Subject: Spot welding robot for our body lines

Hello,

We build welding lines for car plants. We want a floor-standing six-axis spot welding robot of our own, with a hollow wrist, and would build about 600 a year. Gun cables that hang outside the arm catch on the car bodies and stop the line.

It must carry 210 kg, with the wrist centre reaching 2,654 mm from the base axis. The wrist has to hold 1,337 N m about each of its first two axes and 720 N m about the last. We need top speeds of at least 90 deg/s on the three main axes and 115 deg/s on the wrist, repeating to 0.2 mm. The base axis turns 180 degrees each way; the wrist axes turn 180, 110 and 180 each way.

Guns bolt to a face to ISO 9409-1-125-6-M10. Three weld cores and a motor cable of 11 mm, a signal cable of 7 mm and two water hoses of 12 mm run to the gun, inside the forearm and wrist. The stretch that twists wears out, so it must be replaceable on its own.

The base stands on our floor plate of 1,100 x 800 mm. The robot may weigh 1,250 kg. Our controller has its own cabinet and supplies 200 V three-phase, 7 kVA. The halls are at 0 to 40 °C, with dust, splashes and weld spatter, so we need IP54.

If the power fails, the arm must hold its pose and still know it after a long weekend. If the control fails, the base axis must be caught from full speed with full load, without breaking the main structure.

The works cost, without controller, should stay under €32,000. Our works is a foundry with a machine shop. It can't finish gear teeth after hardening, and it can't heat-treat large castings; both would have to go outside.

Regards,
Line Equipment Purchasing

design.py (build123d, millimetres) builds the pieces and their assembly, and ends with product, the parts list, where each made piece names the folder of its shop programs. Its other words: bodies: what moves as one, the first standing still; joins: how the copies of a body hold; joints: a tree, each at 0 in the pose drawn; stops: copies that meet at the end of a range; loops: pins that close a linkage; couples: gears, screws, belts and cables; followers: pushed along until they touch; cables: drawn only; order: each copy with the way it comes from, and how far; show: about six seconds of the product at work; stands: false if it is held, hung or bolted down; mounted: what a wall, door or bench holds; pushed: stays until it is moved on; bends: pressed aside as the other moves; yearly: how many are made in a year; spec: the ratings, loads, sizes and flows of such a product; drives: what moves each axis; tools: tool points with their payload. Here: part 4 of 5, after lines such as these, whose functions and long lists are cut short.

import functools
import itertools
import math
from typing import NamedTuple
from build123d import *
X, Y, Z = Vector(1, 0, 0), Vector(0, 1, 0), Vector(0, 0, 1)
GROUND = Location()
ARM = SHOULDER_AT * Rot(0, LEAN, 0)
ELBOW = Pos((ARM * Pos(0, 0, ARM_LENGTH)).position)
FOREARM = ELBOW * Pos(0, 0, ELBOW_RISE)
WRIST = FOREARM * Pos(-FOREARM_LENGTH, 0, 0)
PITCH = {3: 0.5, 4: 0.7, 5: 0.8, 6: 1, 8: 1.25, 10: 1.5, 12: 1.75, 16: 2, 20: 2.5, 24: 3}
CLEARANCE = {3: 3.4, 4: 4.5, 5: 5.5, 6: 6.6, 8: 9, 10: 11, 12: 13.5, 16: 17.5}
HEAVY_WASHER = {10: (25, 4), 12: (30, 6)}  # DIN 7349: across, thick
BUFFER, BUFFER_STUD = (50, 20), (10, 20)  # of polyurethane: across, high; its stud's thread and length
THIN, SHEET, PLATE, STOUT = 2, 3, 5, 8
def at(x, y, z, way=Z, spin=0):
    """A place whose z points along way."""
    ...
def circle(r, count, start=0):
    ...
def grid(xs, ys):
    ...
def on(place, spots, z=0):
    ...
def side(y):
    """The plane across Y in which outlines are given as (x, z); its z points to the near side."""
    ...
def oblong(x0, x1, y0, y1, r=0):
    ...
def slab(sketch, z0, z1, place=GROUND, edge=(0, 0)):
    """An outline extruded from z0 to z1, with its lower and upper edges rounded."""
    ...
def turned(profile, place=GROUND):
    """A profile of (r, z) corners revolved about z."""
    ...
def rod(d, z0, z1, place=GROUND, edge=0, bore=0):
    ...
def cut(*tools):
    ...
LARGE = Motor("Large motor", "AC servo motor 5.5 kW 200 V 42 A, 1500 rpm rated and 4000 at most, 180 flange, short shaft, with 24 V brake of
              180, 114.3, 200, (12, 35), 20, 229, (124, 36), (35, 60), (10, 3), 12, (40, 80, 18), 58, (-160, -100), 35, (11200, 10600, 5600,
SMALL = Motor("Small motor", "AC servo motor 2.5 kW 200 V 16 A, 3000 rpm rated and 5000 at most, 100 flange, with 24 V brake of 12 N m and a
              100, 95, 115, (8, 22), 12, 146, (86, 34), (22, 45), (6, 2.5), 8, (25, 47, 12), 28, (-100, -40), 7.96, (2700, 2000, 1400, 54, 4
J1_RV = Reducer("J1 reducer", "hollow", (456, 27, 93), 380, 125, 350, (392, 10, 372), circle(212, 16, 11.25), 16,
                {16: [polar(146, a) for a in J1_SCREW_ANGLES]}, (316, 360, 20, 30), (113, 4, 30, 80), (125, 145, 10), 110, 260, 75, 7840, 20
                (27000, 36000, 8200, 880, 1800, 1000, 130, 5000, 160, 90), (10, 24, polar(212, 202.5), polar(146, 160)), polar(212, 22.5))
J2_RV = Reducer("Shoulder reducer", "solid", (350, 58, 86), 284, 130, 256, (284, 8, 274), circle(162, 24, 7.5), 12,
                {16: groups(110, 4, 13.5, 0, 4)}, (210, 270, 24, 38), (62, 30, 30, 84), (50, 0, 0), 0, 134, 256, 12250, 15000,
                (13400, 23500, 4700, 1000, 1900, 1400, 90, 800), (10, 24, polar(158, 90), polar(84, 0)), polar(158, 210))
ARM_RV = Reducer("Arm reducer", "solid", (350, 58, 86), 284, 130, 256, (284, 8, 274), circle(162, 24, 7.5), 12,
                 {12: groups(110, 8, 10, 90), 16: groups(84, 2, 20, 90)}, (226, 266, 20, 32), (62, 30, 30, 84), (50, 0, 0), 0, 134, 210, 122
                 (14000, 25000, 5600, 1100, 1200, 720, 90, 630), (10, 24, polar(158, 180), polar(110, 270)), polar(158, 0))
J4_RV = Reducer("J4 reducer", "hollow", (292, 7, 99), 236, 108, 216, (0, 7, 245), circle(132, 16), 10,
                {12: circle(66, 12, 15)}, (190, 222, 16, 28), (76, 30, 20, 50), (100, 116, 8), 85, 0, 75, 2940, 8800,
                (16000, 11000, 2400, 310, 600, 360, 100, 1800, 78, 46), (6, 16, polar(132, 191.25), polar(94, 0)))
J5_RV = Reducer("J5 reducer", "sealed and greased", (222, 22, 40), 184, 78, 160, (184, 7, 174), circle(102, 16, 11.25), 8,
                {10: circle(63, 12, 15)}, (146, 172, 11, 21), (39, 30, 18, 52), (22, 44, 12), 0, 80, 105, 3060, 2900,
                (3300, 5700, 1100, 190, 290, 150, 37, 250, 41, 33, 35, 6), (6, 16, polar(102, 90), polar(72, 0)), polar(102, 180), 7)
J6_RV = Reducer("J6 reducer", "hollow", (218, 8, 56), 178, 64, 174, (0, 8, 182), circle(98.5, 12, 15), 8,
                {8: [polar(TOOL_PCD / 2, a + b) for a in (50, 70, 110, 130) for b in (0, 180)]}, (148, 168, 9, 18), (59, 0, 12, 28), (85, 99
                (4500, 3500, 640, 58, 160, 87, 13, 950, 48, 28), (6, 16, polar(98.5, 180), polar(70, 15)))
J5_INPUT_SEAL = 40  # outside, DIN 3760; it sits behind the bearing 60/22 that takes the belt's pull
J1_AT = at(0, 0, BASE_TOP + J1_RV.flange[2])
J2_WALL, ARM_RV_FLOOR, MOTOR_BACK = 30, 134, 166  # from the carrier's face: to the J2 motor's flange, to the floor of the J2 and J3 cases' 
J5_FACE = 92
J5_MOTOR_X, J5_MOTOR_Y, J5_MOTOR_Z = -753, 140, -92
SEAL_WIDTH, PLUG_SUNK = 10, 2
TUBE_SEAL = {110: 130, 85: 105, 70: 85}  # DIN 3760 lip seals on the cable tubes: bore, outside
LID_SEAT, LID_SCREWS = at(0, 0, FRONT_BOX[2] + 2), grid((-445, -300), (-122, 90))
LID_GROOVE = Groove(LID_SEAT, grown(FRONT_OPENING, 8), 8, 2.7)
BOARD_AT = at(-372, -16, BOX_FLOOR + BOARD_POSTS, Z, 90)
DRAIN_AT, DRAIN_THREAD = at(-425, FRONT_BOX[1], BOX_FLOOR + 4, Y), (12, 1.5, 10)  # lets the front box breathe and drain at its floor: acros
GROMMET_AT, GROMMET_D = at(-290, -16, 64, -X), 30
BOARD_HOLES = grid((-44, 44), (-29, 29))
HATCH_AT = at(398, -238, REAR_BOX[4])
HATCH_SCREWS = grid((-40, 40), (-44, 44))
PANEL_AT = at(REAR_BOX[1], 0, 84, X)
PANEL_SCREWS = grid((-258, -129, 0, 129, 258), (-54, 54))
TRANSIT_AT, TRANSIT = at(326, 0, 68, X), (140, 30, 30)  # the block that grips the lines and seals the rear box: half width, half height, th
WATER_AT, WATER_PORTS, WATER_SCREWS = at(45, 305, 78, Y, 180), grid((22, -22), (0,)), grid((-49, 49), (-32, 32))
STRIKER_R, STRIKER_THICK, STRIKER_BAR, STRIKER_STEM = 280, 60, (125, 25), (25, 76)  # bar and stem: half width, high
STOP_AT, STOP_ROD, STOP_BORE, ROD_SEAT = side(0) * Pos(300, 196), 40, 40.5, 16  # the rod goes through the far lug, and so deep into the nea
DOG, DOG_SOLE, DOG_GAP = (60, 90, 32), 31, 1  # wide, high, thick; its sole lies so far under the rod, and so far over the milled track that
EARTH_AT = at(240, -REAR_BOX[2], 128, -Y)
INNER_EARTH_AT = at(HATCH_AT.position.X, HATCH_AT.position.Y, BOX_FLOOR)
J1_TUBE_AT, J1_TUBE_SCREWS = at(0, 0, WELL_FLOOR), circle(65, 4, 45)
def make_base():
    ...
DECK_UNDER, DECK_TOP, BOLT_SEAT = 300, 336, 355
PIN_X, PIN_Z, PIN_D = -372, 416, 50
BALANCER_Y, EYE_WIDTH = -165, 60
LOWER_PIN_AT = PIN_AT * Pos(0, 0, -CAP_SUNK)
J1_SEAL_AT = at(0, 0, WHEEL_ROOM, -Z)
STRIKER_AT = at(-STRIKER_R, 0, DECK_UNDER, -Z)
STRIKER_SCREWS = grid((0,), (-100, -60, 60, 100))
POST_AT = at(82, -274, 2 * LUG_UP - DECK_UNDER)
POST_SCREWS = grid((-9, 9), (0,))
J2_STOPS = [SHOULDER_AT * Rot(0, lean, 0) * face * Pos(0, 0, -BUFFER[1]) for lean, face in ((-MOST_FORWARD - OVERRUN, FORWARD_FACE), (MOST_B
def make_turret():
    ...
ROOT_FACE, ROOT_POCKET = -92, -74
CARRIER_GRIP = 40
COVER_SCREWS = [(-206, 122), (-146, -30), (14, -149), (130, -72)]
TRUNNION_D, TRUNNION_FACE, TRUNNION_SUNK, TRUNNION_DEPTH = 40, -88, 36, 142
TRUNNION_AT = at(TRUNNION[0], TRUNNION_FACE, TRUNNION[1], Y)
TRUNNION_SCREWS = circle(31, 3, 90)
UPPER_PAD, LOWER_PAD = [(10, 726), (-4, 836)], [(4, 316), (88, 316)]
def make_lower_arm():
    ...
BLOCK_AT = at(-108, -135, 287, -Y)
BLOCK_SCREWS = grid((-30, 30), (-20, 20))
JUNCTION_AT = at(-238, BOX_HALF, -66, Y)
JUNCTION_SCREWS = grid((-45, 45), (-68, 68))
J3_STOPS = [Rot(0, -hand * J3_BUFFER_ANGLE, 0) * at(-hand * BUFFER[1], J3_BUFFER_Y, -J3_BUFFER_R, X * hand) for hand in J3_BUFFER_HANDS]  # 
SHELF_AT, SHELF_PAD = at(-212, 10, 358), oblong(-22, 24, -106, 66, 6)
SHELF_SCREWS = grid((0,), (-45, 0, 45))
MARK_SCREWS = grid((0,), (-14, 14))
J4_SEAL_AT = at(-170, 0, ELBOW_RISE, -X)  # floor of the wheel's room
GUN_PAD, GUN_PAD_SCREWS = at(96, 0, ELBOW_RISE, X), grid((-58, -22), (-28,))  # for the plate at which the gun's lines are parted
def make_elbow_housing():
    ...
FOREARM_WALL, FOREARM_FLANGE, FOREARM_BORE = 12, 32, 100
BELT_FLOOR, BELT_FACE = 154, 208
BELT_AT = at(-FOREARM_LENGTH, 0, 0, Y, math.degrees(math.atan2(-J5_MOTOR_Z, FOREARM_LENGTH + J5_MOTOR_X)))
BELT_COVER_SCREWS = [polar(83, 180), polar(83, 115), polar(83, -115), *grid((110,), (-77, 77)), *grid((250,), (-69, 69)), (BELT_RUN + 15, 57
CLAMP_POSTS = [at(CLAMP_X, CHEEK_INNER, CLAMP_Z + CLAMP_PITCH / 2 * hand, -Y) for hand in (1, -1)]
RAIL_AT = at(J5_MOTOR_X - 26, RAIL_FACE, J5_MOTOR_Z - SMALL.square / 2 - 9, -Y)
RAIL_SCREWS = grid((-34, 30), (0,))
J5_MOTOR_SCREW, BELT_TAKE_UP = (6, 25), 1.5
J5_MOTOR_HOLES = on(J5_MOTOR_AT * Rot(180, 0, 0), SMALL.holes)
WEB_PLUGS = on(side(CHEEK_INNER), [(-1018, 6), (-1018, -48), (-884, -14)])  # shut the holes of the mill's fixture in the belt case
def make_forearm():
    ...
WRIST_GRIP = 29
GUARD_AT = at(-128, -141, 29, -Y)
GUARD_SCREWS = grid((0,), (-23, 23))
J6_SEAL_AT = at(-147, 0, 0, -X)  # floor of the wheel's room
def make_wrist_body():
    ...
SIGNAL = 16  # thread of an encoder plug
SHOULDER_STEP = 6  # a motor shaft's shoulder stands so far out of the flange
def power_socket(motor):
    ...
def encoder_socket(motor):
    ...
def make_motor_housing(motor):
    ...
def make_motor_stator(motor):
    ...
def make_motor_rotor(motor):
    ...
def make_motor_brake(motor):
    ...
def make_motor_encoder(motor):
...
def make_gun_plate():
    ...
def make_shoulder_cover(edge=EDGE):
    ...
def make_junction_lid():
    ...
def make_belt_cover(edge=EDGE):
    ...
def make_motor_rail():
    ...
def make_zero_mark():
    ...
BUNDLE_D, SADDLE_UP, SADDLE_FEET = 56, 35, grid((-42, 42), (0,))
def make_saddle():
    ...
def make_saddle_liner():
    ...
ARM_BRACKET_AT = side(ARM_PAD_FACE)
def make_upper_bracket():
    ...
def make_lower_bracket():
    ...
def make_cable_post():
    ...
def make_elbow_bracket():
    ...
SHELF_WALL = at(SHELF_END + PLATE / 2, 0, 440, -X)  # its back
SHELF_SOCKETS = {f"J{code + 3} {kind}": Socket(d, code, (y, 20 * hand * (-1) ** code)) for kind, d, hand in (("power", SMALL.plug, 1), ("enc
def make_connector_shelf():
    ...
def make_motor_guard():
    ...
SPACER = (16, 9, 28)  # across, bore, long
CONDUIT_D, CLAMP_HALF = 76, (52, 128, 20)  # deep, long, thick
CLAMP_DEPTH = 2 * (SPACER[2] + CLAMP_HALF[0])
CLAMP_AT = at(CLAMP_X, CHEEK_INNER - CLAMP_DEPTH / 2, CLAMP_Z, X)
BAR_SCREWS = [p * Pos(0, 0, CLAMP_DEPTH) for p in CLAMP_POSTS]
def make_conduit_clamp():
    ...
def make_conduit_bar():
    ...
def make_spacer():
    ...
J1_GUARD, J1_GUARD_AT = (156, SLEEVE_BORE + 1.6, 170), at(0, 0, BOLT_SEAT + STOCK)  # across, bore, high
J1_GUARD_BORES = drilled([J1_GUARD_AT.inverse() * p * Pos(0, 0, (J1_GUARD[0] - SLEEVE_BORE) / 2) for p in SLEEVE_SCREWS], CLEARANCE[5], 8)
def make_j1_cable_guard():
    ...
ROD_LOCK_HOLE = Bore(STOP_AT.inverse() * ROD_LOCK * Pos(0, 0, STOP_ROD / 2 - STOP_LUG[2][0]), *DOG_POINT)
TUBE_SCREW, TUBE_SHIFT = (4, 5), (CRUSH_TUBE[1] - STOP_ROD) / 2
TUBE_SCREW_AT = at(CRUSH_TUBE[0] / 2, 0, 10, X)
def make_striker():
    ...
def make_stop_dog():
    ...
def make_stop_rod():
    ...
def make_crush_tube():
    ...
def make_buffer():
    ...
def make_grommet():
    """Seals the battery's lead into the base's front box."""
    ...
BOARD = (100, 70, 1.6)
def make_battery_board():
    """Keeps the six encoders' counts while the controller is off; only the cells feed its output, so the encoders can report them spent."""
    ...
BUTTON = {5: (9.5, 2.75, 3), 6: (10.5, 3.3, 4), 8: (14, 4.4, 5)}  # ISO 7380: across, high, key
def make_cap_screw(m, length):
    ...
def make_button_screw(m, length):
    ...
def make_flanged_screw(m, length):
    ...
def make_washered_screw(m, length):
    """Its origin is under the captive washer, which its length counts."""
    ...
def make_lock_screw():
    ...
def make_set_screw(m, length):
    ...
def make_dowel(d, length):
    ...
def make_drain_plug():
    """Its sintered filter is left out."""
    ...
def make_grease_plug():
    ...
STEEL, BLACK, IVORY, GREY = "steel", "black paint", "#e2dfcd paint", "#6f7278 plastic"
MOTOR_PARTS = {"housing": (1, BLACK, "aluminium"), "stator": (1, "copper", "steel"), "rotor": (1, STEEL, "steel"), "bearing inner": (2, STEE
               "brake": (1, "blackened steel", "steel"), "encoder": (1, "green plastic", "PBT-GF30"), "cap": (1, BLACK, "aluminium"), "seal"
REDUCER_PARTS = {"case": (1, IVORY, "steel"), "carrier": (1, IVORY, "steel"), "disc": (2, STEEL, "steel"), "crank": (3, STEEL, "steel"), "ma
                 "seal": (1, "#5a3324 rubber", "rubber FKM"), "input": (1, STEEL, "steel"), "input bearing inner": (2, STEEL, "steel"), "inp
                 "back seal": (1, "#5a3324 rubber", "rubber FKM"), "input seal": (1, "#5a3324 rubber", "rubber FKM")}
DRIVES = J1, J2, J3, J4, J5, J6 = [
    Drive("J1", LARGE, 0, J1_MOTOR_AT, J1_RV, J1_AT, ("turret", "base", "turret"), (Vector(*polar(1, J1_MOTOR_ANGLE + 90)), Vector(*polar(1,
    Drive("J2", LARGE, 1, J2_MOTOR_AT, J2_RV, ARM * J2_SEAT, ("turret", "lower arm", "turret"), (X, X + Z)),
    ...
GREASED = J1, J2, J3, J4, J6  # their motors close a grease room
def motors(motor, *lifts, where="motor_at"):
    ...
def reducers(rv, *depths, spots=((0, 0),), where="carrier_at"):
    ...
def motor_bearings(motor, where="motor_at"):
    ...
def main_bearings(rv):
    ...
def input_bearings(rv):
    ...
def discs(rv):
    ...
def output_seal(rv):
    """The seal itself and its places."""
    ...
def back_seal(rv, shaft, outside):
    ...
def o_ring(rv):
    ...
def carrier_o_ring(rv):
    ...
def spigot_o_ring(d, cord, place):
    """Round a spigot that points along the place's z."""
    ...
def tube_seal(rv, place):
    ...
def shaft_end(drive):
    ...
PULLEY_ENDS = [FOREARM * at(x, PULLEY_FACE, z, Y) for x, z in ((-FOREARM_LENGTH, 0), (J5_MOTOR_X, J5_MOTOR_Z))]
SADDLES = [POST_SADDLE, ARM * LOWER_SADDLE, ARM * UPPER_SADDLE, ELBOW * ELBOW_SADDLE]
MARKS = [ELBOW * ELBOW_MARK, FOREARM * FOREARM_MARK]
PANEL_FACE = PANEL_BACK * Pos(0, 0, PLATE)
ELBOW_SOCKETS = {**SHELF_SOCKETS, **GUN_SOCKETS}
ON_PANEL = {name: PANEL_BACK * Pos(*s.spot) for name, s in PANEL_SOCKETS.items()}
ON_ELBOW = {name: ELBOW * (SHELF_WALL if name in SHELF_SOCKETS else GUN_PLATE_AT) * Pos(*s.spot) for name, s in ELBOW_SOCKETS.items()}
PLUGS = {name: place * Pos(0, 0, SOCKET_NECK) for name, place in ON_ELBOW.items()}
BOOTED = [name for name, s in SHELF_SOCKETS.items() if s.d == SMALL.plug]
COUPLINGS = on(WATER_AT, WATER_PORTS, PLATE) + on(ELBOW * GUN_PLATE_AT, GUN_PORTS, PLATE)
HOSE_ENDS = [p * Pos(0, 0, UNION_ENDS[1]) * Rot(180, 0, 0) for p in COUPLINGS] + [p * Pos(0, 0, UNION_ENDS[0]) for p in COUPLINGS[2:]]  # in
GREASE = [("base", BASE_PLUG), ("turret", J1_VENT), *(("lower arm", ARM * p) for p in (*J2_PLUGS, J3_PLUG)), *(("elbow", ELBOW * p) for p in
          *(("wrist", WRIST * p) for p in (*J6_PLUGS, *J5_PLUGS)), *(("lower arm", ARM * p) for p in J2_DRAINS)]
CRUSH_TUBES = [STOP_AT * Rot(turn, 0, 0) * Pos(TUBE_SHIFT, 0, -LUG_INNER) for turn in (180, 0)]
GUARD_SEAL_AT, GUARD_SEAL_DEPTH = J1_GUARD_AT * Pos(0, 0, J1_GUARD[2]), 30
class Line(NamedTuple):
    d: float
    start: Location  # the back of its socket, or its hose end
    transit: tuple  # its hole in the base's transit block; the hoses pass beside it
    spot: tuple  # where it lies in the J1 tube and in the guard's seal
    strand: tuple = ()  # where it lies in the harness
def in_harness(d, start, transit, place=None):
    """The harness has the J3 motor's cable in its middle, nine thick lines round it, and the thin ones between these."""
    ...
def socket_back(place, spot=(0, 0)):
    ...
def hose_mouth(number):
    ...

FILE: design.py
LARGE_CABLE, SMALL_CABLE, WELD_CORE, SIGNAL_CABLE, BATTERY_LEAD = 24, 11, 11, 7, 4
THIN_RING, WELD_CORES, ENCODER_CORES = 23.2, circle(8, 3, -120), circle(8, 6)
LINES = {
    "J1 power": Line(LARGE_CABLE, socket_back(ON_PANEL["J1 power"]), (-22, 8), (13.5, 33)),
    "J2 power": Line(LARGE_CABLE, socket_back(ON_PANEL["J2 power"]), (-80, 8), (-13.5, 33)),
    "J3 power": in_harness(LARGE_CABLE, socket_back(ON_PANEL["J3 power"]), (36, 8)),
    **{name: in_harness(SMALL_CABLE, socket_back(ON_PANEL[name]), hole, k) for k, (name, hole) in enumerate(zip(("J4 power", "J5 power", "J6 power", "gun motor"), grid((-108, -126), (-14, 14))))},
    **{f"weld {k + 1}": in_harness(WELD_CORE, socket_back(ON_PANEL["weld"], spot), (82, 16 * k - 16), 4 + k) for k, spot in enumerate(WELD_CORES)},
    **{name: in_harness(HOSE[0], hose_mouth(k), (), 7 + k) for k, name in enumerate(("flow", "return"))},
    **{f"J{k + 1} encoder": Line(SIGNAL_CABLE, socket_back(ON_PANEL["encoder"], ENCODER_CORES[k]), (100, 16 * k - 16), spot) for k, spot in enumerate(((33, 20), (-33, 20)))},
    **{f"J{k + 3} encoder": in_harness(SIGNAL_CABLE, socket_back(ON_PANEL["encoder"], ENCODER_CORES[k + 2]), hole, (k - 1) % 4 + 0.5) for k, hole in enumerate([(100, 16), *grid((114,), (-16, 0, 16))])},
    "gun signal": in_harness(SIGNAL_CABLE, socket_back(ON_PANEL["gun signal"]), (128, 10), 5.5),
}
BATTERY_HOLE = (128, -10)
LINE_GRIP = 0.4  # the holes are so much under their lines
# The transit block's body is under its window by what a casting strays; two lips stand over it, and fold as they go in
BLOCK_PLAY, BLOCK_PRESS, BLOCK_LIP, BLOCK_LIPS_AT = 1.5, 3, 3, (8, 19)
GUARD_PRESS = 1.5  # the guard's seal has such lips too, so much over its pipe's bore; they follow the pipe as it swells


def make_transit_block():
    x, y, thick = TRANSIT
    holes = [(line.transit, line.d - LINE_GRIP) for line in LINES.values() if line.transit] + [(BATTERY_HOLE, BATTERY_LEAD - LINE_GRIP)]
    body, lip = (oblong(-x - over, x + over, -y - over, y + over, 15 + over) for over in (-BLOCK_PLAY, BLOCK_PRESS))
    with BuildPart() as block:
        add(slab(body, 0, thick))
        add([slab(lip, z, z + BLOCK_LIP, edge=(1, 1)) for z in BLOCK_LIPS_AT])
        cut(*(rod(d, -1, thick + 1, Pos(*spot)) for spot, d in holes))
    return block.part


def make_guard_seal():
    """Its lip covers the rim of the J1 cable guard."""
    r = J1_GUARD[1] / 2 - BLOCK_PLAY
    with BuildPart() as seal:
        add(turned([(0, -GUARD_SEAL_DEPTH), (r - 2, -GUARD_SEAL_DEPTH), (r, 4 - GUARD_SEAL_DEPTH), (r, 0), (J1_GUARD[0] / 2, 0), (J1_GUARD[0] / 2, 3, 2), (0, 3)]))
        add([rod(J1_GUARD[1] + 2 * GUARD_PRESS, -z, -z - BLOCK_LIP, edge=2) for z in BLOCK_LIPS_AT])
        cut(*(rod(line.d - LINE_GRIP, -GUARD_SEAL_DEPTH - 1, 4, Pos(*line.spot)) for line in LINES.values()))
    return seal.part


LUG_THICK, LUG_BARREL = 1, (18, 26, 3.3)  # of the earth wire's lug; its barrel: from, to, height of its middle


def make_earth_lug():
    """Its ring is toothed, to bite through the paint and lock the screw; the teeth are left out."""
    start, end, up = LUG_BARREL
    with BuildPart() as lug:
        with BuildSketch():
            Circle(8)
            Rectangle(6, end, align=(Align.CENTER, Align.MIN))
            Circle(4.2, mode=Mode.SUBTRACT)
        extrude(amount=LUG_THICK)
        add(rod(2 * up - 0.4, start, end, at(0, 0, up, Y), bore=3.6))
    return lug.part


# ================================================================ Screws: class 12.9, button heads 10.9; all but the earth screws are set with thread locker
CAP, BUTTON_HEAD, FLANGED = "ISO4762", "ISO7380", "flanged socket screw"
WASHERED = "socket screw with captive hardened washer DIN 7349"  # on aluminium: under 100 MPa at 55 kN on M12 and 38 kN on M10


class Screws(NamedTuple):
    m: int
    length: int
    body: str
    places: list
    kind: str = CAP


def case_screws(d, length):
    return Screws(d.rv.case_screw, length, d.links[1], on(d.rv_at, d.rv.case_holes, -d.rv.flange[1]))


def carrier_screws(d, m, length, grip, kind=CAP):
    return Screws(m, length, d.links[2], on(d.carrier_at, d.rv.out_holes[m], grip), kind)


def motor_screws(d):
    return Screws(*d.motor.screw, d.links[0], on(d.motor_at * Rot(180, 0, 0), d.motor.holes, d.motor.flange))


def wheel_screws(d):
    stage, _, place, _ = STAGES[d.name]
    return Screws(*stage.screw, d.input_body, on(place, stage.holes, stage.grip))


def draw_screw(place, m, length, body):
    return Screws(m, length, body, [place * Pos(0, 0, WASHER[m][1])], BUTTON_HEAD if m in BUTTON else CAP)


SCREWS = {
    **{f"{d.name} case screw": case_screws(d, length) for d, length in zip(DRIVES, (90, 50, 55, 110, 35, 65))},
    **{f"{d.name} motor screw": motor_screws(d) for d in GREASED},
    "J5 motor screw": Screws(*J5_MOTOR_SCREW, "forearm", [FOREARM * p * Pos(0, 0, SMALL.flange) for p in J5_MOTOR_HOLES], FLANGED),
    **{f"{d.name} wheel screw": wheel_screws(d) for d in (J1, J4, J6)},
    **{f"{d.name} pinion screw": draw_screw(shaft_end(d), d.motor.draw, length, f"{d.name} rotor") for d, length in ((J1, 30), (J4, 20), (J6, 20))},
    **{f"{d.name} input screw": Screws(LARGE.draw, INPUT_GEARS[d.rv.name][1], f"{d.name} rotor", [d.motor_at * Pos(0, 0, INPUT_GEARS[d.rv.name][0])]) for d in (J2, J3)},
    "J2 carrier screw": carrier_screws(J2, 16, 55, J2_WALL),
    "J3 carrier screw": carrier_screws(J3, 12, 60, CARRIER_GRIP),
    "J3 inner carrier screw": carrier_screws(J3, 16, 65, CARRIER_GRIP),
    "J1 carrier screw": carrier_screws(J1, 16, 110, BOLT_SEAT - J1_AT.position.Z),
    "J4 carrier screw": carrier_screws(J4, 12, 60, FOREARM_FLANGE, WASHERED),
    "J5 carrier screw": carrier_screws(J5, 10, 50, WRIST_GRIP, WASHERED),
    "J6 carrier screw": carrier_screws(J6, 8, 20, TOOL_GRIP),
    "Large pulley screw": draw_screw(PULLEY_ENDS[0], SMALL.draw, 20, "J5 input"),
    "Small pulley screw": draw_screw(PULLEY_ENDS[1], SMALL.draw, 30, "J5 rotor"),
    "Board screw": Screws(3, 8, "base", on(BOARD_AT, BOARD_HOLES, BOARD[2])),
    "Front lid screw": Screws(6, 12, "base", on(LID_SEAT, LID_SCREWS, SHEET)),
    "Hatch screw": Screws(5, 16, "base", on(HATCH_FACE, HATCH_SCREWS, SHEET)),
    "Panel screw": Screws(6, 20, "base", on(PANEL_FACE, PANEL_SCREWS)),
    "Panel large socket screw": Screws(4, 10, "base", socket_screws(PANEL_BACK, PANEL_SOCKETS, 4)),
    "Panel small socket screw": Screws(3, 10, "base", socket_screws(PANEL_BACK, PANEL_SOCKETS, 3)),
    "Water plate screw": Screws(6, 16, "base", on(WATER_AT, WATER_SCREWS, PLATE)),
    "Cable tube screw": Screws(5, 12, "base", on(J1_TUBE_AT, J1_TUBE_SCREWS, J1_TUBE_FLANGE[1])),
    "Earth screw": Screws(8, 12, "base", [EARTH_AT], BUTTON_HEAD),
    "Inner earth screw": Screws(8, 12, "base", [INNER_EARTH_AT * Pos(0, 0, LUG_THICK)], BUTTON_HEAD),
    "Striker screw": Screws(12, 40, "turret", on(STRIKER_AT, STRIKER_SCREWS, STRIKER_BAR[1])),
    "Post screw": Screws(8, 20, "turret", on(POST_AT, POST_SCREWS, STOUT)),
    "Cable guard screw": Screws(5, 12, "turret", [J1_GUARD_AT * b.place for b in J1_GUARD_BORES], BUTTON_HEAD),
    "Pin cap screw": Screws(6, 12, "turret", on(LOWER_PIN_AT, CAP_SCREWS, CAP_THICK), BUTTON_HEAD),
    "Upper pin screw": Screws(6, 20, "lower arm", on(ARM * TRUNNION_AT, TRUNNION_SCREWS, TRUNNION_FLANGE[1])),
    "Shoulder cover screw": Screws(6, 12, "lower arm", on(ARM * side(ROOT_FACE - 1), COVER_SCREWS, SHEET), BUTTON_HEAD),
    "Arm bracket screw": Screws(8, 16, "lower arm", on(ARM * ARM_BRACKET_AT, UPPER_PAD + LOWER_PAD, PLATE), BUTTON_HEAD),
    "Post saddle screw": Screws(5, 10, "turret", on(SADDLES[0], SADDLE_FEET, SHEET)),
    "Arm saddle screw": Screws(5, 8, "lower arm", [p for s in SADDLES[1:3] for p in on(s, SADDLE_FEET, SHEET)]),
    "Elbow saddle screw": Screws(5, 10, "elbow", on(SADDLES[3], SADDLE_FEET, SHEET)),
    "Elbow bracket screw": Screws(8, 20, "elbow", on(ELBOW * BLOCK_AT, BLOCK_SCREWS, STOUT), BUTTON_HEAD),
    "Shelf screw": Screws(8, 16, "elbow", on(ELBOW * SHELF_AT, SHELF_SCREWS, PLATE), BUTTON_HEAD),
    "Shelf socket screw": Screws(3, 10, "elbow", socket_screws(ELBOW * SHELF_WALL, SHELF_SOCKETS, 3)),
    "Gun plate screw": Screws(8, 20, "elbow", on(ELBOW * GUN_PAD, GUN_PAD_SCREWS, PLATE), BUTTON_HEAD),
    "Weld socket screw": Screws(4, 10, "elbow", socket_screws(ELBOW * GUN_PLATE_AT, GUN_SOCKETS, 4)),
    "Gun socket screw": Screws(3, 10, "elbow", socket_screws(ELBOW * GUN_PLATE_AT, GUN_SOCKETS, 3)),
    "Junction lid screw": Screws(6, 12, "elbow", on(ELBOW * JUNCTION_AT, JUNCTION_SCREWS, THIN), BUTTON_HEAD),
    "Elbow mark screw": Screws(3, 6, "elbow", on(MARKS[0], MARK_SCREWS, THIN)),
    "Forearm mark screw": Screws(3, 6, "forearm", on(MARKS[1], MARK_SCREWS, THIN)),
    "Belt cover screw": Screws(6, 16, "forearm", on(FOREARM * BELT_COVER_AT, BELT_COVER_SCREWS, SHEET), BUTTON_HEAD),
    "Rail screw": Screws(6, 12, "forearm", on(FOREARM * RAIL_AT, RAIL_SCREWS, SHEET)),
    "Conduit bar screw": Screws(8, 180, "forearm", [FOREARM * p * Pos(0, 0, SHEET) for p in BAR_SCREWS]),
    "Motor guard screw": Screws(6, 12, "wrist", on(WRIST * GUARD_AT, GUARD_SCREWS, SHEET)),
}
BRIGHT = ("Earth screw", "Inner earth screw", "Pin cap screw", "Motor guard screw", "Elbow bracket screw", "Conduit bar screw", "Rail screw", "Shelf socket screw", "Arm bracket screw", "Arm saddle screw", "Elbow saddle screw")


def each(piece, places):
    return [place * piece for place in places]


def screws(name):
    group = SCREWS[name]
    return each({CAP: make_cap_screw, BUTTON_HEAD: make_button_screw, FLANGED: make_flanged_screw, WASHERED: make_washered_screw}[group.kind](group.m, group.length), group.places)


if __name__ == "__main__":
    assembly = Compound(children=[
        GROUND * make_base(),  # Base-1
        GROUND * make_turret(),  # Turret-1
        ARM * make_lower_arm(),  # Lower arm-1
        ELBOW * make_elbow_housing(),  # Elbow housing-1
        FOREARM * make_forearm(),  # Forearm-1
        WRIST * make_wrist_body(),  # Wrist body-1
        J6.rv_at * make_tool_flange(),  # Tool flange-1
        STAGES["J1"][2] * make_j1_wheel(),  # J1 wheel-1
        STAGES["J1"][3] * make_j1_pinion(),  # J1 pinion-1
        STAGES["J4"][2] * make_j4_wheel(),  # J4 wheel-1
        STAGES["J4"][3] * make_j4_pinion(),  # J4 pinion-1
        STAGES["J6"][2] * make_j6_wheel(),  # J6 wheel-1
        STAGES["J6"][3] * make_j6_pinion(),  # J6 pinion-1
        J1_TUBE_AT * make_j1_cable_tube(),  # J1 cable tube-1
        J4.rv_at * Pos(0, 0, -COLLAR_PLAY) * make_j4_cable_tube(),  # J4 cable tube-1
        J6.rv_at * Pos(0, 0, -TOOL_SPIGOT - COLLAR_PLAY) * make_j6_liner(),  # J6 liner-1
        J1_GUARD_AT * make_j1_cable_guard(),  # J1 cable guard-1
        BALANCER * make_gas_cylinder(),  # Gas cylinder-1
        BALANCER * make_gas_rod(),  # Gas rod-1
        BALANCER * Pos(0, 0, CYLINDER_END - SLEEVE_LENGTH) * make_balancer_sleeve(),  # Balancer sleeve-1
        BALANCER * Pos(0, 0, CYLINDER_END) * make_rod_boot(),  # Rod boot-1
        EYE_AT * make_rod_eye(),  # Rod eye-1
        LOWER_PIN_AT * make_lower_pin(),  # Lower pin-1
        LOWER_PIN_AT * make_pin_cap(),  # Pin cap-1
        ARM * TRUNNION_AT * make_upper_pin(),  # Upper pin-1
        at(*STRIKER_AT.position, X) * Pos(0, 0, -STRIKER_THICK / 2) * make_striker(),  # Striker-1
        STOP_AT * Pos(0, DOG[1] / 2 - DOG_SOLE, -DOG[2] / 2) * make_stop_dog(),  # Stop dog-1
        STOP_AT * make_stop_rod(),  # Stop rod-1
        *each(make_crush_tube(), CRUSH_TUBES),  # Crush tube
        *each(make_set_screw(*TUBE_SCREW), [p * TUBE_SCREW_AT for p in CRUSH_TUBES]),  # Crush tube screw
        GROUND * make_front_lid(),  # Front lid-1
        LID_SEAT * Pos(0, 0, -LID_GROOVE.depth) * make_lid_gasket(),  # Lid gasket-1
        HATCH_AT * make_hatch_gasket(),  # Hatch gasket-1
        HATCH_FACE * make_hatch(),  # Hatch-1
        PANEL_AT * make_panel_gasket(),  # Panel gasket-1
        PANEL_BACK * make_connector_panel(),  # Connector panel-1
        WATER_AT * make_water_plate(),  # Water plate-1
        ELBOW * GUN_PLATE_AT * make_gun_plate(),  # Gun plate-1
        BOARD_AT * make_battery_board(),  # Battery board-1
        GROUND * make_cable_post(),  # Cable post-1
        ARM * side(ROOT_FACE - 1) * make_shoulder_cover(),  # Shoulder cover-1
        ARM * ARM_BRACKET_AT * make_upper_bracket(),  # Upper bracket-1
        ARM * ARM_BRACKET_AT * make_lower_bracket(),  # Lower bracket-1
        ELBOW * make_elbow_bracket(),  # Elbow bracket-1
        ELBOW * make_connector_shelf(),  # Connector shelf-1
        ELBOW * JUNCTION_AT * make_junction_lid(),  # Junction lid-1
        FOREARM * BELT_AT * Pos(0, 0, BELT_FACE) * make_belt_gasket(),  # Belt gasket-1
        FOREARM * BELT_COVER_AT * make_belt_cover(),  # Belt cover-1
        FOREARM * BELT_AT * Pos(0, 0, PULLEY_FACE - BELT_WIDTH - 1.5) * make_belt(),  # Belt-1
        FOREARM * RAIL_AT * make_motor_rail(),  # Motor rail-1
        FOREARM * make_conduit_bar(),  # Conduit bar-1
        WRIST * make_motor_guard(),  # Motor guard-1
        *each(make_zero_mark(), MARKS),  # Zero mark
        *each(make_spacer(), [FOREARM * p * Pos(0, 0, z) for z in (0, CLAMP_DEPTH - SPACER[2]) for p in CLAMP_POSTS]),  # Spacer
        *each(make_saddle(), SADDLES),  # Saddle
        *each(make_saddle_liner(), SADDLES),  # Saddle liner
        *each(make_buffer(), [*J2_STOPS, *(ELBOW * p for p in J3_STOPS)]),  # Buffer
        TRANSIT_AT * Pos(0, 0, -TRANSIT[2]) * make_transit_block(),  # Transit block-1
        GUARD_SEAL_AT * make_guard_seal(),  # Guard seal-1
        INNER_EARTH_AT * make_earth_lug(),  # Earth lug-1
        DRAIN_AT * make_drain_plug(),  # Drain plug-1
        EYE_AT * make_bush(EYE_BORE, PIN_D),  # Lower bush-1
        at(*UPPER_PIN, Y) * Pos(0, 0, -EYE_WIDTH / 2) * make_bush(TRUNNION_D + 4, TRUNNION_D),  # Upper bush-1
        J5.rv_at * Rot(180, 0, 0) * make_pulley(PULLEY_TEETH[0], PULLEY_BACK, J5_FACE),  # Large pulley-1
        J5.motor_at * make_pulley(PULLEY_TEETH[1], J5_MOTOR_Y + SHOULDER_STEP, J5_MOTOR_Y),  # Small pulley-1
        shaft_end(J1) * tube(WASHER[12][0], CLEARANCE[12], WASHER[12][1]),  # Large washer-1
        *each(tube(WASHER[8][0], CLEARANCE[8], WASHER[8][1]), [shaft_end(J4), shaft_end(J6), *PULLEY_ENDS]),  # Small washer
        tube_seal(J1_RV, J1_SEAL_AT),  # J1 tube seal-1
        tube_seal(J4_RV, ELBOW * J4_SEAL_AT),  # J4 tube seal-1
        tube_seal(J6_RV, WRIST * J6_SEAL_AT),  # J6 tube seal-1
        *each(make_motor_housing(LARGE), motors(LARGE)),  # Large motor housing
        *each(make_motor_stator(LARGE), motors(LARGE)),  # Large motor stator
        *each(make_motor_rotor(LARGE), motors(LARGE, where="rotor_at")),  # Large motor rotor
        *each(make_motor_brake(LARGE), motors(LARGE)),  # Large motor brake
        *each(make_motor_encoder(LARGE), motors(LARGE)),  # Large motor encoder
        *each(make_motor_cap(LARGE), motors(LARGE, where="cap_at")),  # Large motor cap
        *each(make_bearing_ring(LARGE.bearing), motor_bearings(LARGE)),  # Large motor bearing inner
        *each(make_bearing_ring(LARGE.bearing, True), motor_bearings(LARGE)),  # Large motor bearing outer
        *each(make_lip_seal(LARGE.bearing[0], LARGE.bearing[0] + 16, 8), motors(LARGE, -4.5)),  # Large motor seal
        *each(make_plug(LARGE.plug), motors(LARGE, where="power_plug")),  # Large power plug
        *each(make_motor_housing(SMALL), motors(SMALL)),  # Small motor housing
        *each(make_motor_stator(SMALL), motors(SMALL)),  # Small motor stator
        *each(make_motor_rotor(SMALL), motors(SMALL, where="rotor_at")),  # Small motor rotor
        *each(make_motor_brake(SMALL), motors(SMALL)),  # Small motor brake
        *each(make_motor_encoder(SMALL), motors(SMALL)),  # Small motor encoder
        *each(make_motor_cap(SMALL), motors(SMALL, where="cap_at")),  # Small motor cap
        *each(make_bearing_ring(SMALL.bearing), motor_bearings(SMALL)),  # Small motor bearing inner
        *each(make_bearing_ring(SMALL.bearing, True), motor_bearings(SMALL)),  # Small motor bearing outer
        *each(make_lip_seal(SMALL.bearing[0], SMALL.bearing[0] + 16, 8), motors(SMALL, -4.5)),  # Small motor seal
        *each(make_plug(SMALL.plug), motors(SMALL, where="power_plug")),  # Small power plug
        *each(make_plug(SIGNAL, False), [d.encoder_plug for d in DRIVES]),  # Encoder plug
        *each(make_water_coupling(), COUPLINGS[:2]),  # Water coupling
        *each(make_water_coupling(), COUPLINGS[2:]),  # Gun coupling
        *each(make_coupling_nut(), [p * Pos(0, 0, -PLATE - UNION_NUT[1]) for p in COUPLINGS]),  # Coupling nut
        *each(make_hose_end(), HOSE_ENDS),  # Hose end
        ON_PANEL["J1 power"] * make_socket(PANEL_SOCKETS["J1 power"]),  # Panel J1 power socket-1
        ON_PANEL["J2 power"] * make_socket(PANEL_SOCKETS["J2 power"]),  # Panel J2 power socket-1

        ON_PANEL["J3 power"] * make_socket(PANEL_SOCKETS["J3 power"]),  # Panel J3 power socket-1
        ON_PANEL["J4 power"] * make_socket(PANEL_SOCKETS["J4 power"]),  # Panel J4 power socket-1
        ON_PANEL["J5 power"] * make_socket(PANEL_SOCKETS["J5 power"]),  # Panel J5 power socket-1
        ON_PANEL["J6 power"] * make_socket(PANEL_SOCKETS["J6 power"]),  # Panel J6 power socket-1
        ON_PANEL["gun motor"] * make_socket(PANEL_SOCKETS["gun motor"]),  # Panel gun motor socket-1
        ON_PANEL["weld"] * make_socket(PANEL_SOCKETS["weld"]),  # Panel weld socket-1
        ON_PANEL["encoder"] * make_socket(PANEL_SOCKETS["encoder"]),  # Panel encoder socket-1
        ON_PANEL["gun signal"] * make_socket(PANEL_SOCKETS["gun signal"]),  # Panel gun signal socket-1
        ON_ELBOW["J4 power"] * make_socket(ELBOW_SOCKETS["J4 power"]),  # Elbow J4 power socket-1
        ON_ELBOW["J5 power"] * make_socket(ELBOW_SOCKETS["J5 power"]),  # Elbow J5 power socket-1
        ON_ELBOW["J6 power"] * make_socket(ELBOW_SOCKETS["J6 power"]),  # Elbow J6 power socket-1
        ON_ELBOW["J4 encoder"] * make_socket(ELBOW_SOCKETS["J4 encoder"]),  # Elbow J4 encoder socket-1
        ON_ELBOW["J5 encoder"] * make_socket(ELBOW_SOCKETS["J5 encoder"]),  # Elbow J5 encoder socket-1
        ON_ELBOW["J6 encoder"] * make_socket(ELBOW_SOCKETS["J6 encoder"]),  # Elbow J6 encoder socket-1
        ON_ELBOW["weld"] * make_socket(ELBOW_SOCKETS["weld"]),  # Elbow weld socket-1
        ON_ELBOW["gun motor"] * make_socket(ELBOW_SOCKETS["gun motor"]),  # Elbow gun motor socket-1
        ON_ELBOW["gun signal"] * make_socket(ELBOW_SOCKETS["gun signal"]),  # Elbow gun signal socket-1
        PLUGS["J4 power"] * make_coded_plug(ELBOW_SOCKETS["J4 power"]),  # Elbow J4 power plug-1
        PLUGS["J5 power"] * make_coded_plug(ELBOW_SOCKETS["J5 power"]),  # Elbow J5 power plug-1
        PLUGS["J6 power"] * make_coded_plug(ELBOW_SOCKETS["J6 power"]),  # Elbow J6 power plug-1
        PLUGS["J4 encoder"] * make_coded_plug(ELBOW_SOCKETS["J4 encoder"]),  # Elbow J4 encoder plug-1
        PLUGS["J5 encoder"] * make_coded_plug(ELBOW_SOCKETS["J5 encoder"]),  # Elbow J5 encoder plug-1
        PLUGS["J6 encoder"] * make_coded_plug(ELBOW_SOCKETS["J6 encoder"]),  # Elbow J6 encoder plug-1
        PLUGS["weld"] * make_coded_plug(ELBOW_SOCKETS["weld"]),  # Elbow weld plug-1
        PLUGS["gun motor"] * make_coded_plug(ELBOW_SOCKETS["gun motor"]),  # Elbow gun motor plug-1
        PLUGS["gun signal"] * make_coded_plug(ELBOW_SOCKETS["gun signal"]),  # Elbow gun signal plug-1
        *each(make_socket_boot(), [ON_ELBOW[name] for name in BOOTED]),  # Socket boot
        *each(make_reducer_case(J1_RV), reducers(J1_RV, where="rv_at")),  # J1 reducer case
        *each(make_reducer_carrier(J1_RV), reducers(J1_RV)),  # J1 reducer carrier
        *each(make_reducer_disc(J1_RV), discs(J1_RV)),  # J1 reducer disc
        *each(make_reducer_crank(J1_RV), reducers(J1_RV, spots=crank_spots(J1_RV))),  # J1 reducer crank
        *each(make_bearing_ring(J1_RV.main[:3]), main_bearings(J1_RV)),  # J1 reducer main bearing inner
        *each(make_bearing_ring(J1_RV.main[:3], True), main_bearings(J1_RV)),  # J1 reducer main bearing outer
        J1.input_at * make_centre_sleeve("J1"),  # J1 reducer input-1
        *each(make_bearing_ring(J1_RV.sun), input_bearings(J1_RV)),  # J1 reducer input bearing inner
        *each(make_bearing_ring(J1_RV.sun, True), input_bearings(J1_RV)),  # J1 reducer input bearing outer
        *each(*output_seal(J1_RV)),  # J1 reducer seal
        *each(*o_ring(J1_RV)),  # J1 reducer O-ring
        *each(*carrier_o_ring(J1_RV)),  # J1 reducer carrier O-ring
        *each(make_reducer_case(J2_RV), reducers(J2_RV, where="rv_at")),  # Shoulder reducer case
        *each(make_reducer_carrier(J2_RV), reducers(J2_RV)),  # Shoulder reducer carrier
        *each(make_reducer_disc(J2_RV), discs(J2_RV)),  # Shoulder reducer disc
        *each(make_reducer_crank(J2_RV), reducers(J2_RV, spots=crank_spots(J2_RV))),  # Shoulder reducer crank
        *each(make_bearing_ring(J2_RV.main[:3]), main_bearings(J2_RV)),  # Shoulder reducer main bearing inner
        *each(make_bearing_ring(J2_RV.main[:3], True), main_bearings(J2_RV)),  # Shoulder reducer main bearing outer
        J2.input_at * make_input_gear(J2_RV),  # Shoulder reducer input-1
        *each(*output_seal(J2_RV)),  # Shoulder reducer seal
        *each(*o_ring(J2_RV)),  # Shoulder reducer O-ring
        *each(*carrier_o_ring(J2_RV)),  # Shoulder reducer carrier O-ring
        *each(make_reducer_case(ARM_RV), reducers(ARM_RV, where="rv_at")),  # Arm reducer case
        *each(make_reducer_carrier(ARM_RV), reducers(ARM_RV)),  # Arm reducer carrier
        *each(make_reducer_disc(ARM_RV), discs(ARM_RV)),  # Arm reducer disc
        *each(make_reducer_crank(ARM_RV), reducers(ARM_RV, spots=crank_spots(ARM_RV))),  # Arm reducer crank
        *each(make_bearing_ring(ARM_RV.main[:3]), main_bearings(ARM_RV)),  # Arm reducer main bearing inner
        *each(make_bearing_ring(ARM_RV.main[:3], True), main_bearings(ARM_RV)),  # Arm reducer main bearing outer
        J3.input_at * make_input_gear(ARM_RV),  # Arm reducer input-1
        *each(*output_seal(ARM_RV)),  # Arm reducer seal
        *each(*o_ring(ARM_RV)),  # Arm reducer O-ring
        *each(*carrier_o_ring(ARM_RV)),  # Arm reducer carrier O-ring
        *each(make_reducer_case(J4_RV), reducers(J4_RV, where="rv_at")),  # J4 reducer case
        *each(make_reducer_carrier(J4_RV), reducers(J4_RV)),  # J4 reducer carrier
        *each(make_reducer_disc(J4_RV), discs(J4_RV)),  # J4 reducer disc
        *each(make_reducer_crank(J4_RV), reducers(J4_RV, spots=crank_spots(J4_RV))),  # J4 reducer crank
        *each(make_bearing_ring(J4_RV.main[:3]), main_bearings(J4_RV)),  # J4 reducer main bearing inner
        *each(make_bearing_ring(J4_RV.main[:3], True), main_bearings(J4_RV)),  # J4 reducer main bearing outer
        J4.input_at * make_centre_sleeve("J4"),  # J4 reducer input-1
        *each(make_bearing_ring(J4_RV.sun), input_bearings(J4_RV)),  # J4 reducer input bearing inner
        *each(make_bearing_ring(J4_RV.sun, True), input_bearings(J4_RV)),  # J4 reducer input bearing outer
        *each(*output_seal(J4_RV)),  # J4 reducer seal
        *each(*o_ring(J4_RV)),  # J4 reducer O-ring
        *each(*carrier_o_ring(J4_RV)),  # J4 reducer carrier O-ring
        *each(make_reducer_case(J5_RV), reducers(J5_RV, where="rv_at")),  # J5 reducer case
        *each(make_reducer_carrier(J5_RV), reducers(J5_RV)),  # J5 reducer carrier
        *each(make_reducer_disc(J5_RV), discs(J5_RV)),  # J5 reducer disc
        *each(make_reducer_crank(J5_RV), reducers(J5_RV, spots=crank_spots(J5_RV))),  # J5 reducer crank
        *each(make_bearing_ring(J5_RV.main[:3]), main_bearings(J5_RV)),  # J5 reducer main bearing inner
        *each(make_bearing_ring(J5_RV.main[:3], True), main_bearings(J5_RV)),  # J5 reducer main bearing outer
        J5.input_at * make_input_shaft(),  # J5 reducer input-1
        *each(make_bearing_ring(J5_RV.sun), input_bearings(J5_RV)),  # J5 reducer input bearing inner
        *each(make_bearing_ring(J5_RV.sun, True), input_bearings(J5_RV)),  # J5 reducer input bearing outer
        *each(*output_seal(J5_RV)),  # J5 reducer seal
        back_seal(J5_RV, J5_RV.main[0] + 4, J5_RV.main[1]),  # J5 reducer back seal-1
        back_seal(J5_RV, J5_RV.sun[0] + 3, J5_INPUT_SEAL),  # J5 reducer input seal-1
        *each(*o_ring(J5_RV)),  # J5 reducer O-ring
        *each(*carrier_o_ring(J5_RV)),  # J5 reducer carrier O-ring
        *each(make_reducer_case(J6_RV), reducers(J6_RV, where="rv_at")),  # J6 reducer case
        *each(make_reducer_carrier(J6_RV), reducers(J6_RV)),  # J6 reducer carrier
        *each(make_reducer_disc(J6_RV), discs(J6_RV)),  # J6 reducer disc
        *each(make_reducer_crank(J6_RV), reducers(J6_RV, spots=crank_spots(J6_RV))),  # J6 reducer crank
        *each(make_bearing_ring(J6_RV.main[:3]), main_bearings(J6_RV)),  # J6 reducer main bearing inner
        *each(make_bearing_ring(J6_RV.main[:3], True), main_bearings(J6_RV)),  # J6 reducer main bearing outer
        J6.input_at * make_centre_sleeve("J6"),  # J6 reducer input-1
        *each(make_bearing_ring(J6_RV.sun), input_bearings(J6_RV)),  # J6 reducer input bearing inner
        *each(make_bearing_ring(J6_RV.sun, True), input_bearings(J6_RV)),  # J6 reducer input bearing outer
        *each(*output_seal(J6_RV)),  # J6 reducer seal
        *each(*o_ring(J6_RV)),  # J6 reducer O-ring
        *each(*carrier_o_ring(J6_RV)),  # J6 reducer carrier O-ring
        spigot_o_ring(J1.motor.pilot, J1.motor.cord, J1.motor_at),  # J1 motor O-ring-1
        spigot_o_ring(J2.motor.pilot, J2.motor.cord, J2.motor_at),  # J2 motor O-ring-1
        spigot_o_ring(J3.motor.pilot, J3.motor.cord, J3.motor_at),  # J3 motor O-ring-1
        spigot_o_ring(J4.motor.pilot, J4.motor.cord, J4.motor_at),  # J4 motor O-ring-1
        spigot_o_ring(J6.motor.pilot, J6.motor.cord, J6.motor_at),  # J6 motor O-ring-1
        spigot_o_ring(J1_RV.tube, 2, J1_TUBE_AT * Rot(180, 0, 0)),  # J1 tube O-ring-1
        *each(make_lock_screw(), [p * Pos(0, 0, PIN_LOCK_SCREW[1] - DOG_POINT[1]) for p in (LOWER_PIN_AT * PIN_LOCK_HOLE.place, STOP_AT * ROD_LOCK_HOLE.place)]),  # Pin lock screw
        *each(make_dowel(*J1_RV.dowels[:2]), [p for d in (J1, J2, J3) for p in d.dowel_places]),  # Large dowel
        *each(make_dowel(*J4_RV.dowels[:2]), [p for d in (J4, J5, J6) for p in d.dowel_places]),  # Small dowel
        *each(make_dowel(*TUBE_PIN), [d.rv_at * tube_pin_at(d.rv) for d in (J4, J6)]),  # Tube pin
        *each(make_conduit_clamp(), [FOREARM * CLAMP_AT * Rot(0, 0, turn) * Pos(0, 0, -CLAMP_HALF[2] / 2) for turn in (0, 180)]),  # Conduit clamp
        GROMMET_AT * make_grommet(),  # Grommet-1
        *each(make_grease_plug(), [place for _, place in GREASE]),  # Grease plug
        *each(make_grease_plug(), [FOREARM * p for p in WEB_PLUGS]),  # Web plug
        *screws("J1 case screw"),  # J1 case screw
        *screws("J2 case screw"),  # J2 case screw
        *screws("J3 case screw"),  # J3 case screw
        *screws("J4 case screw"),  # J4 case screw
        *screws("J5 case screw"),  # J5 case screw
        *screws("J6 case screw"),  # J6 case screw
        *screws("J1 motor screw"),  # J1 motor screw
        *screws("J2 motor screw"),  # J2 motor screw
        *screws("J3 motor screw"),  # J3 motor screw
        *screws("J4 motor screw"),  # J4 motor screw
        *screws("J6 motor screw"),  # J6 motor screw
        *screws("J5 motor screw"),  # J5 motor screw
        *screws("J1 wheel screw"),  # J1 wheel screw
        *screws("J4 wheel screw"),  # J4 wheel screw
        *screws("J6 wheel screw"),  # J6 wheel screw
        *screws("J1 pinion screw"),  # J1 pinion screw
        *screws("J4 pinion screw"),  # J4 pinion screw
        *screws("J6 pinion screw"),  # J6 pinion screw
        *screws("J2 input screw"),  # J2 input screw
        *screws("J3 input screw"),  # J3 input screw
        *screws("J2 carrier screw"),  # J2 carrier screw
        *screws("J3 carrier screw"),  # J3 carrier screw
        *screws("J3 inner carrier screw"),  # J3 inner carrier screw
        *screws("J1 carrier screw"),  # J1 carrier screw
        *screws("J4 carrier screw"),  # J4 carrier screw
        *screws("J5 carrier screw"),  # J5 carrier screw
        *screws("J6 carrier screw"),  # J6 carrier screw
        *screws("Large pulley screw"),  # Large pulley screw
        *screws("Small pulley screw"),  # Small pulley screw
        *screws("Board screw"),  # Board screw
        *screws("Front lid screw"),  # Front lid screw
        *screws("Hatch screw"),  # Hatch screw
        *screws("Panel screw"),  # Panel screw
        *screws("Panel large socket screw"),  # Panel large socket screw
        *screws("Panel small socket screw"),  # Panel small socket screw
        *screws("Water plate screw"),  # Water plate screw
        *screws("Cable tube screw"),  # Cable tube screw
        *screws("Earth screw"),  # Earth screw
        *screws("Inner earth screw"),  # Inner earth screw
        *screws("Striker screw"),  # Striker screw
        *screws("Post screw"),  # Post screw
        *screws("Cable guard screw"),  # Cable guard screw
        *screws("Pin cap screw"),  # Pin cap screw
        *screws("Upper pin screw"),  # Upper pin screw
        *screws("Shoulder cover screw"),  # Shoulder cover screw
        *screws("Arm bracket screw"),  # Arm bracket screw
        *screws("Post saddle screw"),  # Post saddle screw
        *screws("Arm saddle screw"),  # Arm saddle screw
        *screws("Elbow saddle screw"),  # Elbow saddle screw
        *screws("Elbow bracket screw"),  # Elbow bracket screw
        *screws("Shelf screw"),  # Shelf screw
        *screws("Shelf socket screw"),  # Shelf socket screw
        *screws("Gun plate screw"),  # Gun plate screw
        *screws("Weld socket screw"),  # Weld socket screw
        *screws("Gun socket screw"),  # Gun socket screw
        *screws("Junction lid screw"),  # Junction lid screw
        *screws("Elbow mark screw"),  # Elbow mark screw
        *screws("Forearm mark screw"),  # Forearm mark screw
        *screws("Belt cover screw"),  # Belt cover screw
        *screws("Rail screw"),  # Rail screw
        *screws("Conduit bar screw"),  # Conduit bar screw
        *screws("Motor guard screw"),  # Motor guard screw
    ])


# ================================================================ Pieces
# Ductile iron of 310 MPa yield. The A356 castings go to a heat treater for T6, 165 MPa, before they are milled; the shop has no such step
IRON, ALUMINIUM, MILD, STRONG, GEAR_STEEL = "ductile iron", "aluminium A356", "mild steel S235", "structural steel S355", "case-hardening steel 16MnCr5"
MADE = {
    "Base": (IRON, IVORY), "Turret": (IRON, IVORY), "Lower arm": (IRON, IVORY), "Elbow housing": (ALUMINIUM, IVORY), "Forearm": (ALUMINIUM, IVORY), "Wrist body": (ALUMINIUM, IVORY),
    **{f"{axis} {gear}": (GEAR_STEEL, STEEL) for axis in STAGES for gear in ("pinion", "wheel")},
    "J1 cable tube": ("steel C45", STEEL), "J4 cable tube": ("steel C45", STEEL), "J6 liner": ("steel C45", "blackened steel"), "Tool flange": ("steel C45", STEEL),
    "Rod eye": (STRONG, BLACK), "Lower pin": ("alloy steel 42CrMo4", STEEL), "Upper pin": ("alloy steel 42CrMo4", STEEL), "Balancer sleeve": ("PVC", GREY), "J1 cable guard": ("PA6", GREY),
    **{name: (MILD, IVORY) for name in ("Front lid", "Shoulder cover", "Junction lid", "Belt cover")},
    **{name: (MILD, BLACK) for name in ("Pin cap", "Hatch", "Connector panel", "Cable post", "Upper bracket", "Lower bracket", "Elbow bracket", "Connector shelf", "Motor rail", "Spacer")},
    "Striker": (STRONG, BLACK), "Stop dog": (STRONG, "blackened steel"),
    "Motor guard": (MILD, "#50505c paint"), "Conduit bar": (MILD, "#3a3a40 paint"), "Zero mark": (MILD, "blackened steel"), "Battery board": ("FR4", "green plastic"),
    "Conduit clamp": ("acetal (POM)", "black plastic"), "Lid gasket": ("foam", "black foam"), "Belt gasket": ("rubber NBR", "black rubber"),
    "Hatch gasket": ("foam", "black foam"), "Panel gasket": ("foam", "black foam"),
    "Stop rod": ("alloy steel 42CrMo4", "blackened steel"), "Crush tube": (STRONG, "blackened steel"), "Water plate": (MILD, BLACK), "Gun plate": (MILD, BLACK),
}


def thread(place, d, pitch, length, male=False):
    """A thread that runs from place against its z."""
    return {"male": male, "d": d, "pitch": pitch, "from": list(place.position), "to": list((place * Pos(0, 0, -length)).position)}


def nose_thread(place, d, male=True):
    length = round(0.45 * d)
    return thread(place * Pos(0, 0, length), d, {SIGNAL: 1, LARGE.plug: 2}.get(d, 1.5), length - (not male), male)


def bought(name, grams, finish=STEEL, **more):
    return {"bought": name, "finish": finish, "material": "rubber NBR" if "rubber" in finish else "steel", "grams": round(grams, 1), **more}


CONTACTS = {LARGE.plug: ("power", "8 poles, 150 A 630 V", 620, 0), WELD: ("weld power", "3 poles, 150 A 630 V", 430, 520), ENCODERS: ("signal", "61 poles, 3 A 60 V", 200, 0),
            SMALL.plug: ("power", "8 poles, 45 A 630 V", 120, 130), SIGNAL: ("signal", "12 poles, 3 A 60 V", 30, 35)}


def socket_piece(socket, gender, plugged):
    """The nose's thread is listed where the plug is the robot's own."""
    kind, poles, grams, _ = CONTACTS[socket.d]
    threads = [thread(p, socket.screw, PITCH[socket.screw], SOCKET_FLANGE) for p in on(GROUND, socket.holes)] + [nose_thread(Pos(0, 0, SOCKET_NECK), socket.d)] * plugged
    return bought(f"square-flange {kind} socket M{socket.d} with gasket, {gender}, coding {socket.code}, {poles}", grams, BLACK, threads=threads)


def union_piece(hosed):
    """The outer end's thread is listed where the hose on it is the robot's own."""
    threads = [thread(GROUND, *UNION, -UNION_ENDS[1], True)] + [thread(Pos(0, 0, UNION_ENDS[0]), *UNION, UNION_ENDS[0] - UNION_HEX[1], True)] * hosed
    return bought("bulkhead union DIN 2353 10 L, M16 x 1.5", 70, "brass", material="brass", threads=threads)


def plug_piece(socket):
    kind, poles, _, grams = CONTACTS[socket.d]
    return bought(f"straight {kind} plug M{socket.d} with cable clamp, male, coding {socket.code}, {poles}", grams, BLACK, threads=[nose_thread(GROUND, socket.d, False)])


def o_ring_piece(bore, cord):
    return {"bought": f"ORING {bore:g}x{cord}", "finish": "black rubber", "material": "rubber NBR"}


def motor_pieces(motor):
    threads = {"housing": [nose_thread(power_socket(motor), motor.plug)], "cap": [nose_thread(encoder_socket(motor), SIGNAL)],
               "rotor": [thread(Pos(0, 0, motor.shaft[1]), motor.draw, PITCH[motor.draw], 2.5 * motor.draw)]}
    return {f"{motor.name} {part}": bought(motor.bought, grams, finish, material=material, threads=threads.get(part, [])) for (part, (_, finish, material)), grams in zip(MOTOR_PARTS.items(), motor.grams)}


def reducer_pieces(rv):
    threads = {"carrier": [thread(p, m, PITCH[m], 2 * m + 2) for m, spots in rv.out_holes.items() for p in on(GROUND, spots)]}
    for axis, (stage, *_) in STAGES.items():
        if stage.rv is rv:
            threads["input"] = [thread(p, stage.screw[0], PITCH[stage.screw[0]], 1.5 * stage.screw[0]) for p in on(sleeve_flange(axis), stage.holes)]
    if rv is J5_RV:
        threads["input"] = [thread(at(0, 0, J5_FACE - PULLEY_FACE + 1, -Z), SMALL.draw, PITCH[SMALL.draw], 2.5 * SMALL.draw)]
    parts = {f"{rv.name} {part}": bought(rv.bought, grams, finish, material=material, threads=threads.get(part, [])) for (part, (_, finish, material)), grams in zip(REDUCER_PARTS.items(), rv.grams) if grams}
    rings = {"O-ring": (o_ring_bore(rv), rv.cord), "carrier O-ring": carrier_ring(rv)[:2]}
    return {**parts, **{f"{rv.name} {part}": o_ring_piece(*size) for part, size in rings.items()}}


# It is pinned empty and charged afterwards; its charging valve is left out
GAS_SPRING = "nitrogen gas spring, 10 MPa, 28 kN rising to 40 kN, rod 60, stroke 240"
SADDLE = f"two-hole saddle clamp with a split rubber liner, for a {BUNDLE_D} harness"
PIECES = {
    **{name: {"folder": name.lower().replace(" ", "_"), "material": material, "finish": finish} for name, (material, finish) in MADE.items()},
    **motor_pieces(LARGE), **motor_pieces(SMALL),
    **{name: piece for d in DRIVES for name, piece in reducer_pieces(d.rv).items()},
    **{name: {"bought": f"{group.kind} M{group.m}x{group.length}", "finish": "zinc steel" if name in BRIGHT else "blackened steel"} for name, group in SCREWS.items() if group.kind in (CAP, BUTTON_HEAD)},
    **{name: bought(f"{WASHERED} M{group.m} x {group.length}", grams, "blackened steel", threads=[thread(GROUND, group.m, PITCH[group.m], group.length - HEAVY_WASHER[group.m][1], True)])
       for name, grams in (("J4 carrier screw", 95), ("J5 carrier screw", 54)) for group in [SCREWS[name]]},
    **{name: {"bought": "ISO2338 {}x{}".format(*size), "finish": STEEL} for name, size in (("Large dowel", J1_RV.dowels), ("Small dowel", J4_RV.dowels), ("Tube pin", TUBE_PIN))},
    "Crush tube screw": {"bought": "ISO4026 M{}x{}".format(*TUBE_SCREW), "finish": "blackened steel"},
    "J5 motor screw": bought("{} M{} x {}".format(FLANGED, *J5_MOTOR_SCREW), 9, "blackened steel", threads=[thread(GROUND, J5_MOTOR_SCREW[0], PITCH[J5_MOTOR_SCREW[0]], J5_MOTOR_SCREW[1], True)]),
    **{f"{d.name} motor O-ring": o_ring_piece(d.motor.pilot, d.motor.cord) for d in GREASED},
    "J1 tube O-ring": o_ring_piece(J1_RV.tube, 2),
    **{f"{d.name} tube seal": bought(f"lip seal DIN 3760 {d.rv.tube} x {TUBE_SEAL[d.rv.tube]} x {SEAL_WIDTH} NBR", d.rv.tube / 2, "black rubber") for d in (J1, J4, J6)},
    "Large power plug": bought("right-angle motor power plug M58, 8 poles, 150 A 630 V", 900, BLACK, threads=[nose_thread(GROUND, LARGE.plug, False)]),
    "Small power plug": bought("right-angle motor power plug M28, 8 poles, 45 A 630 V", 150, BLACK, threads=[nose_thread(GROUND, SMALL.plug, False)]),
    "Encoder plug": bought("straight signal plug M16, 12 poles, 3 A 60 V", 35, BLACK, threads=[nose_thread(GROUND, SIGNAL, False)]),
    **{f"Panel {name} socket": socket_piece(socket, "male", False) for name, socket in PANEL_SOCKETS.items()},
    **{f"Elbow {name} socket": socket_piece(socket, "female", True) for name, socket in ELBOW_SOCKETS.items()},
    **{f"Elbow {name} plug": plug_piece(socket) for name, socket in ELBOW_SOCKETS.items()},
    "Socket boot": bought("rubber boot for a power socket M28, with a tail for an 11 cable", 35, "black rubber"),
    "Water coupling": union_piece(False), "Gun coupling": union_piece(True),
    "Coupling nut": {"bought": "ISO4035 M{}x{}".format(*UNION), "finish": "zinc steel"},
    "Hose end": bought("crimped hose end DKOL 10 L with swivel nut M16 x 1.5, for a 12 x 8 water hose", 48, "brass", material="brass", threads=[thread(GROUND, *UNION, HOSE_END[2])]),
    "Drain plug": bought("breather drain plug M12 x 1.5, IP66", 16, "brass", material="brass", threads=[thread(GROUND, *DRAIN_THREAD, True)]),
    "Transit block": bought("split sealing and strain relief block 280 x 60 for 18 cables, IP65", 540, "black rubber", material="rubber EPDM"),
    "Guard seal": bought("split sealing and strain relief insert for a pipe of bore 148 and 19 lines, IP65", 600, "black rubber", material="rubber EPDM"),
    "Buffer": bought("polyurethane rubber buffer 50 x 20, 95 Shore A, on a steel plate with a stud M10 x 20", 85, "black rubber", material="rubber", threads=[thread(GROUND, BUFFER_STUD[0], PITCH[BUFFER_STUD[0]], BUFFER_STUD[1], True)]),
    "Earth lug": bought("toothed earthing ring lug M8 for 6 mm2, crimped", 3, "zinc steel", material="brass"),
    "Grommet": bought("cable grommet 30 for a 4 lead", 20, "black rubber"),
    "Large washer": bought("washer ISO 7094 M12", 43), "Small washer": bought("washer ISO 7094 M8", 13),
    "Large pulley": bought("timing pulley HTD 44-8M-20, keyed bore 22", 1650), "Small pulley": bought("flanged timing pulley HTD 22-8M-20, keyed bore 22", 500),
    "Belt": bought("timing belt HTD 1120-8M-20", 125, "black rubber", material="rubber CR"),
    "Gas cylinder": bought(GAS_SPRING, 19000, "#6f7278 paint"),
    "Gas rod": bought(GAS_SPRING, 8200, "chrome", threads=[thread(Pos(0, 0, SPAN - EYE_NECK + ROD_THREAD[2]), *ROD_THREAD, True)]),
    "Rod boot": bought("rod boot of aluminised fabric, 72 x 112", 30, "#d4d6dc plastic", material="fabric"),
    "Lower bush": bought("PTFE-lined wrapped bronze bush ISO 3547 50 x 55 x 60", 215, "bronze", material="bronze"), "Upper bush": bought("PTFE-lined wrapped bronze bush ISO 3547 40 x 44 x 60", 135, "bronze", material="bronze"),
    "Pin lock screw": bought("set screw with dog point ISO 4028 M{} x {}".format(*PIN_LOCK_SCREW), 18, "blackened steel",
                             threads=[thread(GROUND, PIN_LOCK_SCREW[0], PITCH[PIN_LOCK_SCREW[0]], PIN_LOCK_SCREW[1] - DOG_POINT[1] - 1, True)]),
    **{name: bought("taper screw plug DIN 906 M10 x 1", 4, "zinc steel", threads=[thread(GROUND, 10, 1, 8, True)]) for name in ("Grease plug", "Web plug")},
    "Saddle": bought(SADDLE, 85, "zinc steel"), "Saddle liner": bought(SADDLE, 32, "black rubber"),
}


# ================================================================ Bodies and joints
def names(piece, *numbers):
    return [f"{piece}-{n}" for n in numbers or range(1, len(SCREWS[piece].places) + 1)]


def ones(*pieces):
    return [f"{piece}-1" for piece in pieces]


def plugs(d):
    return [f"{d.motor.name.split()[0]} power plug-{d.number + 1}", f"Encoder plug-{DRIVES.index(d) + 1}"]


def saddle(number):
    return [f"Saddle-{number}", f"Saddle liner-{number}"]


def connectors(where, sockets, kind="socket"):
    return ones(*(f"{where} {name} {kind}" for name in sockets))
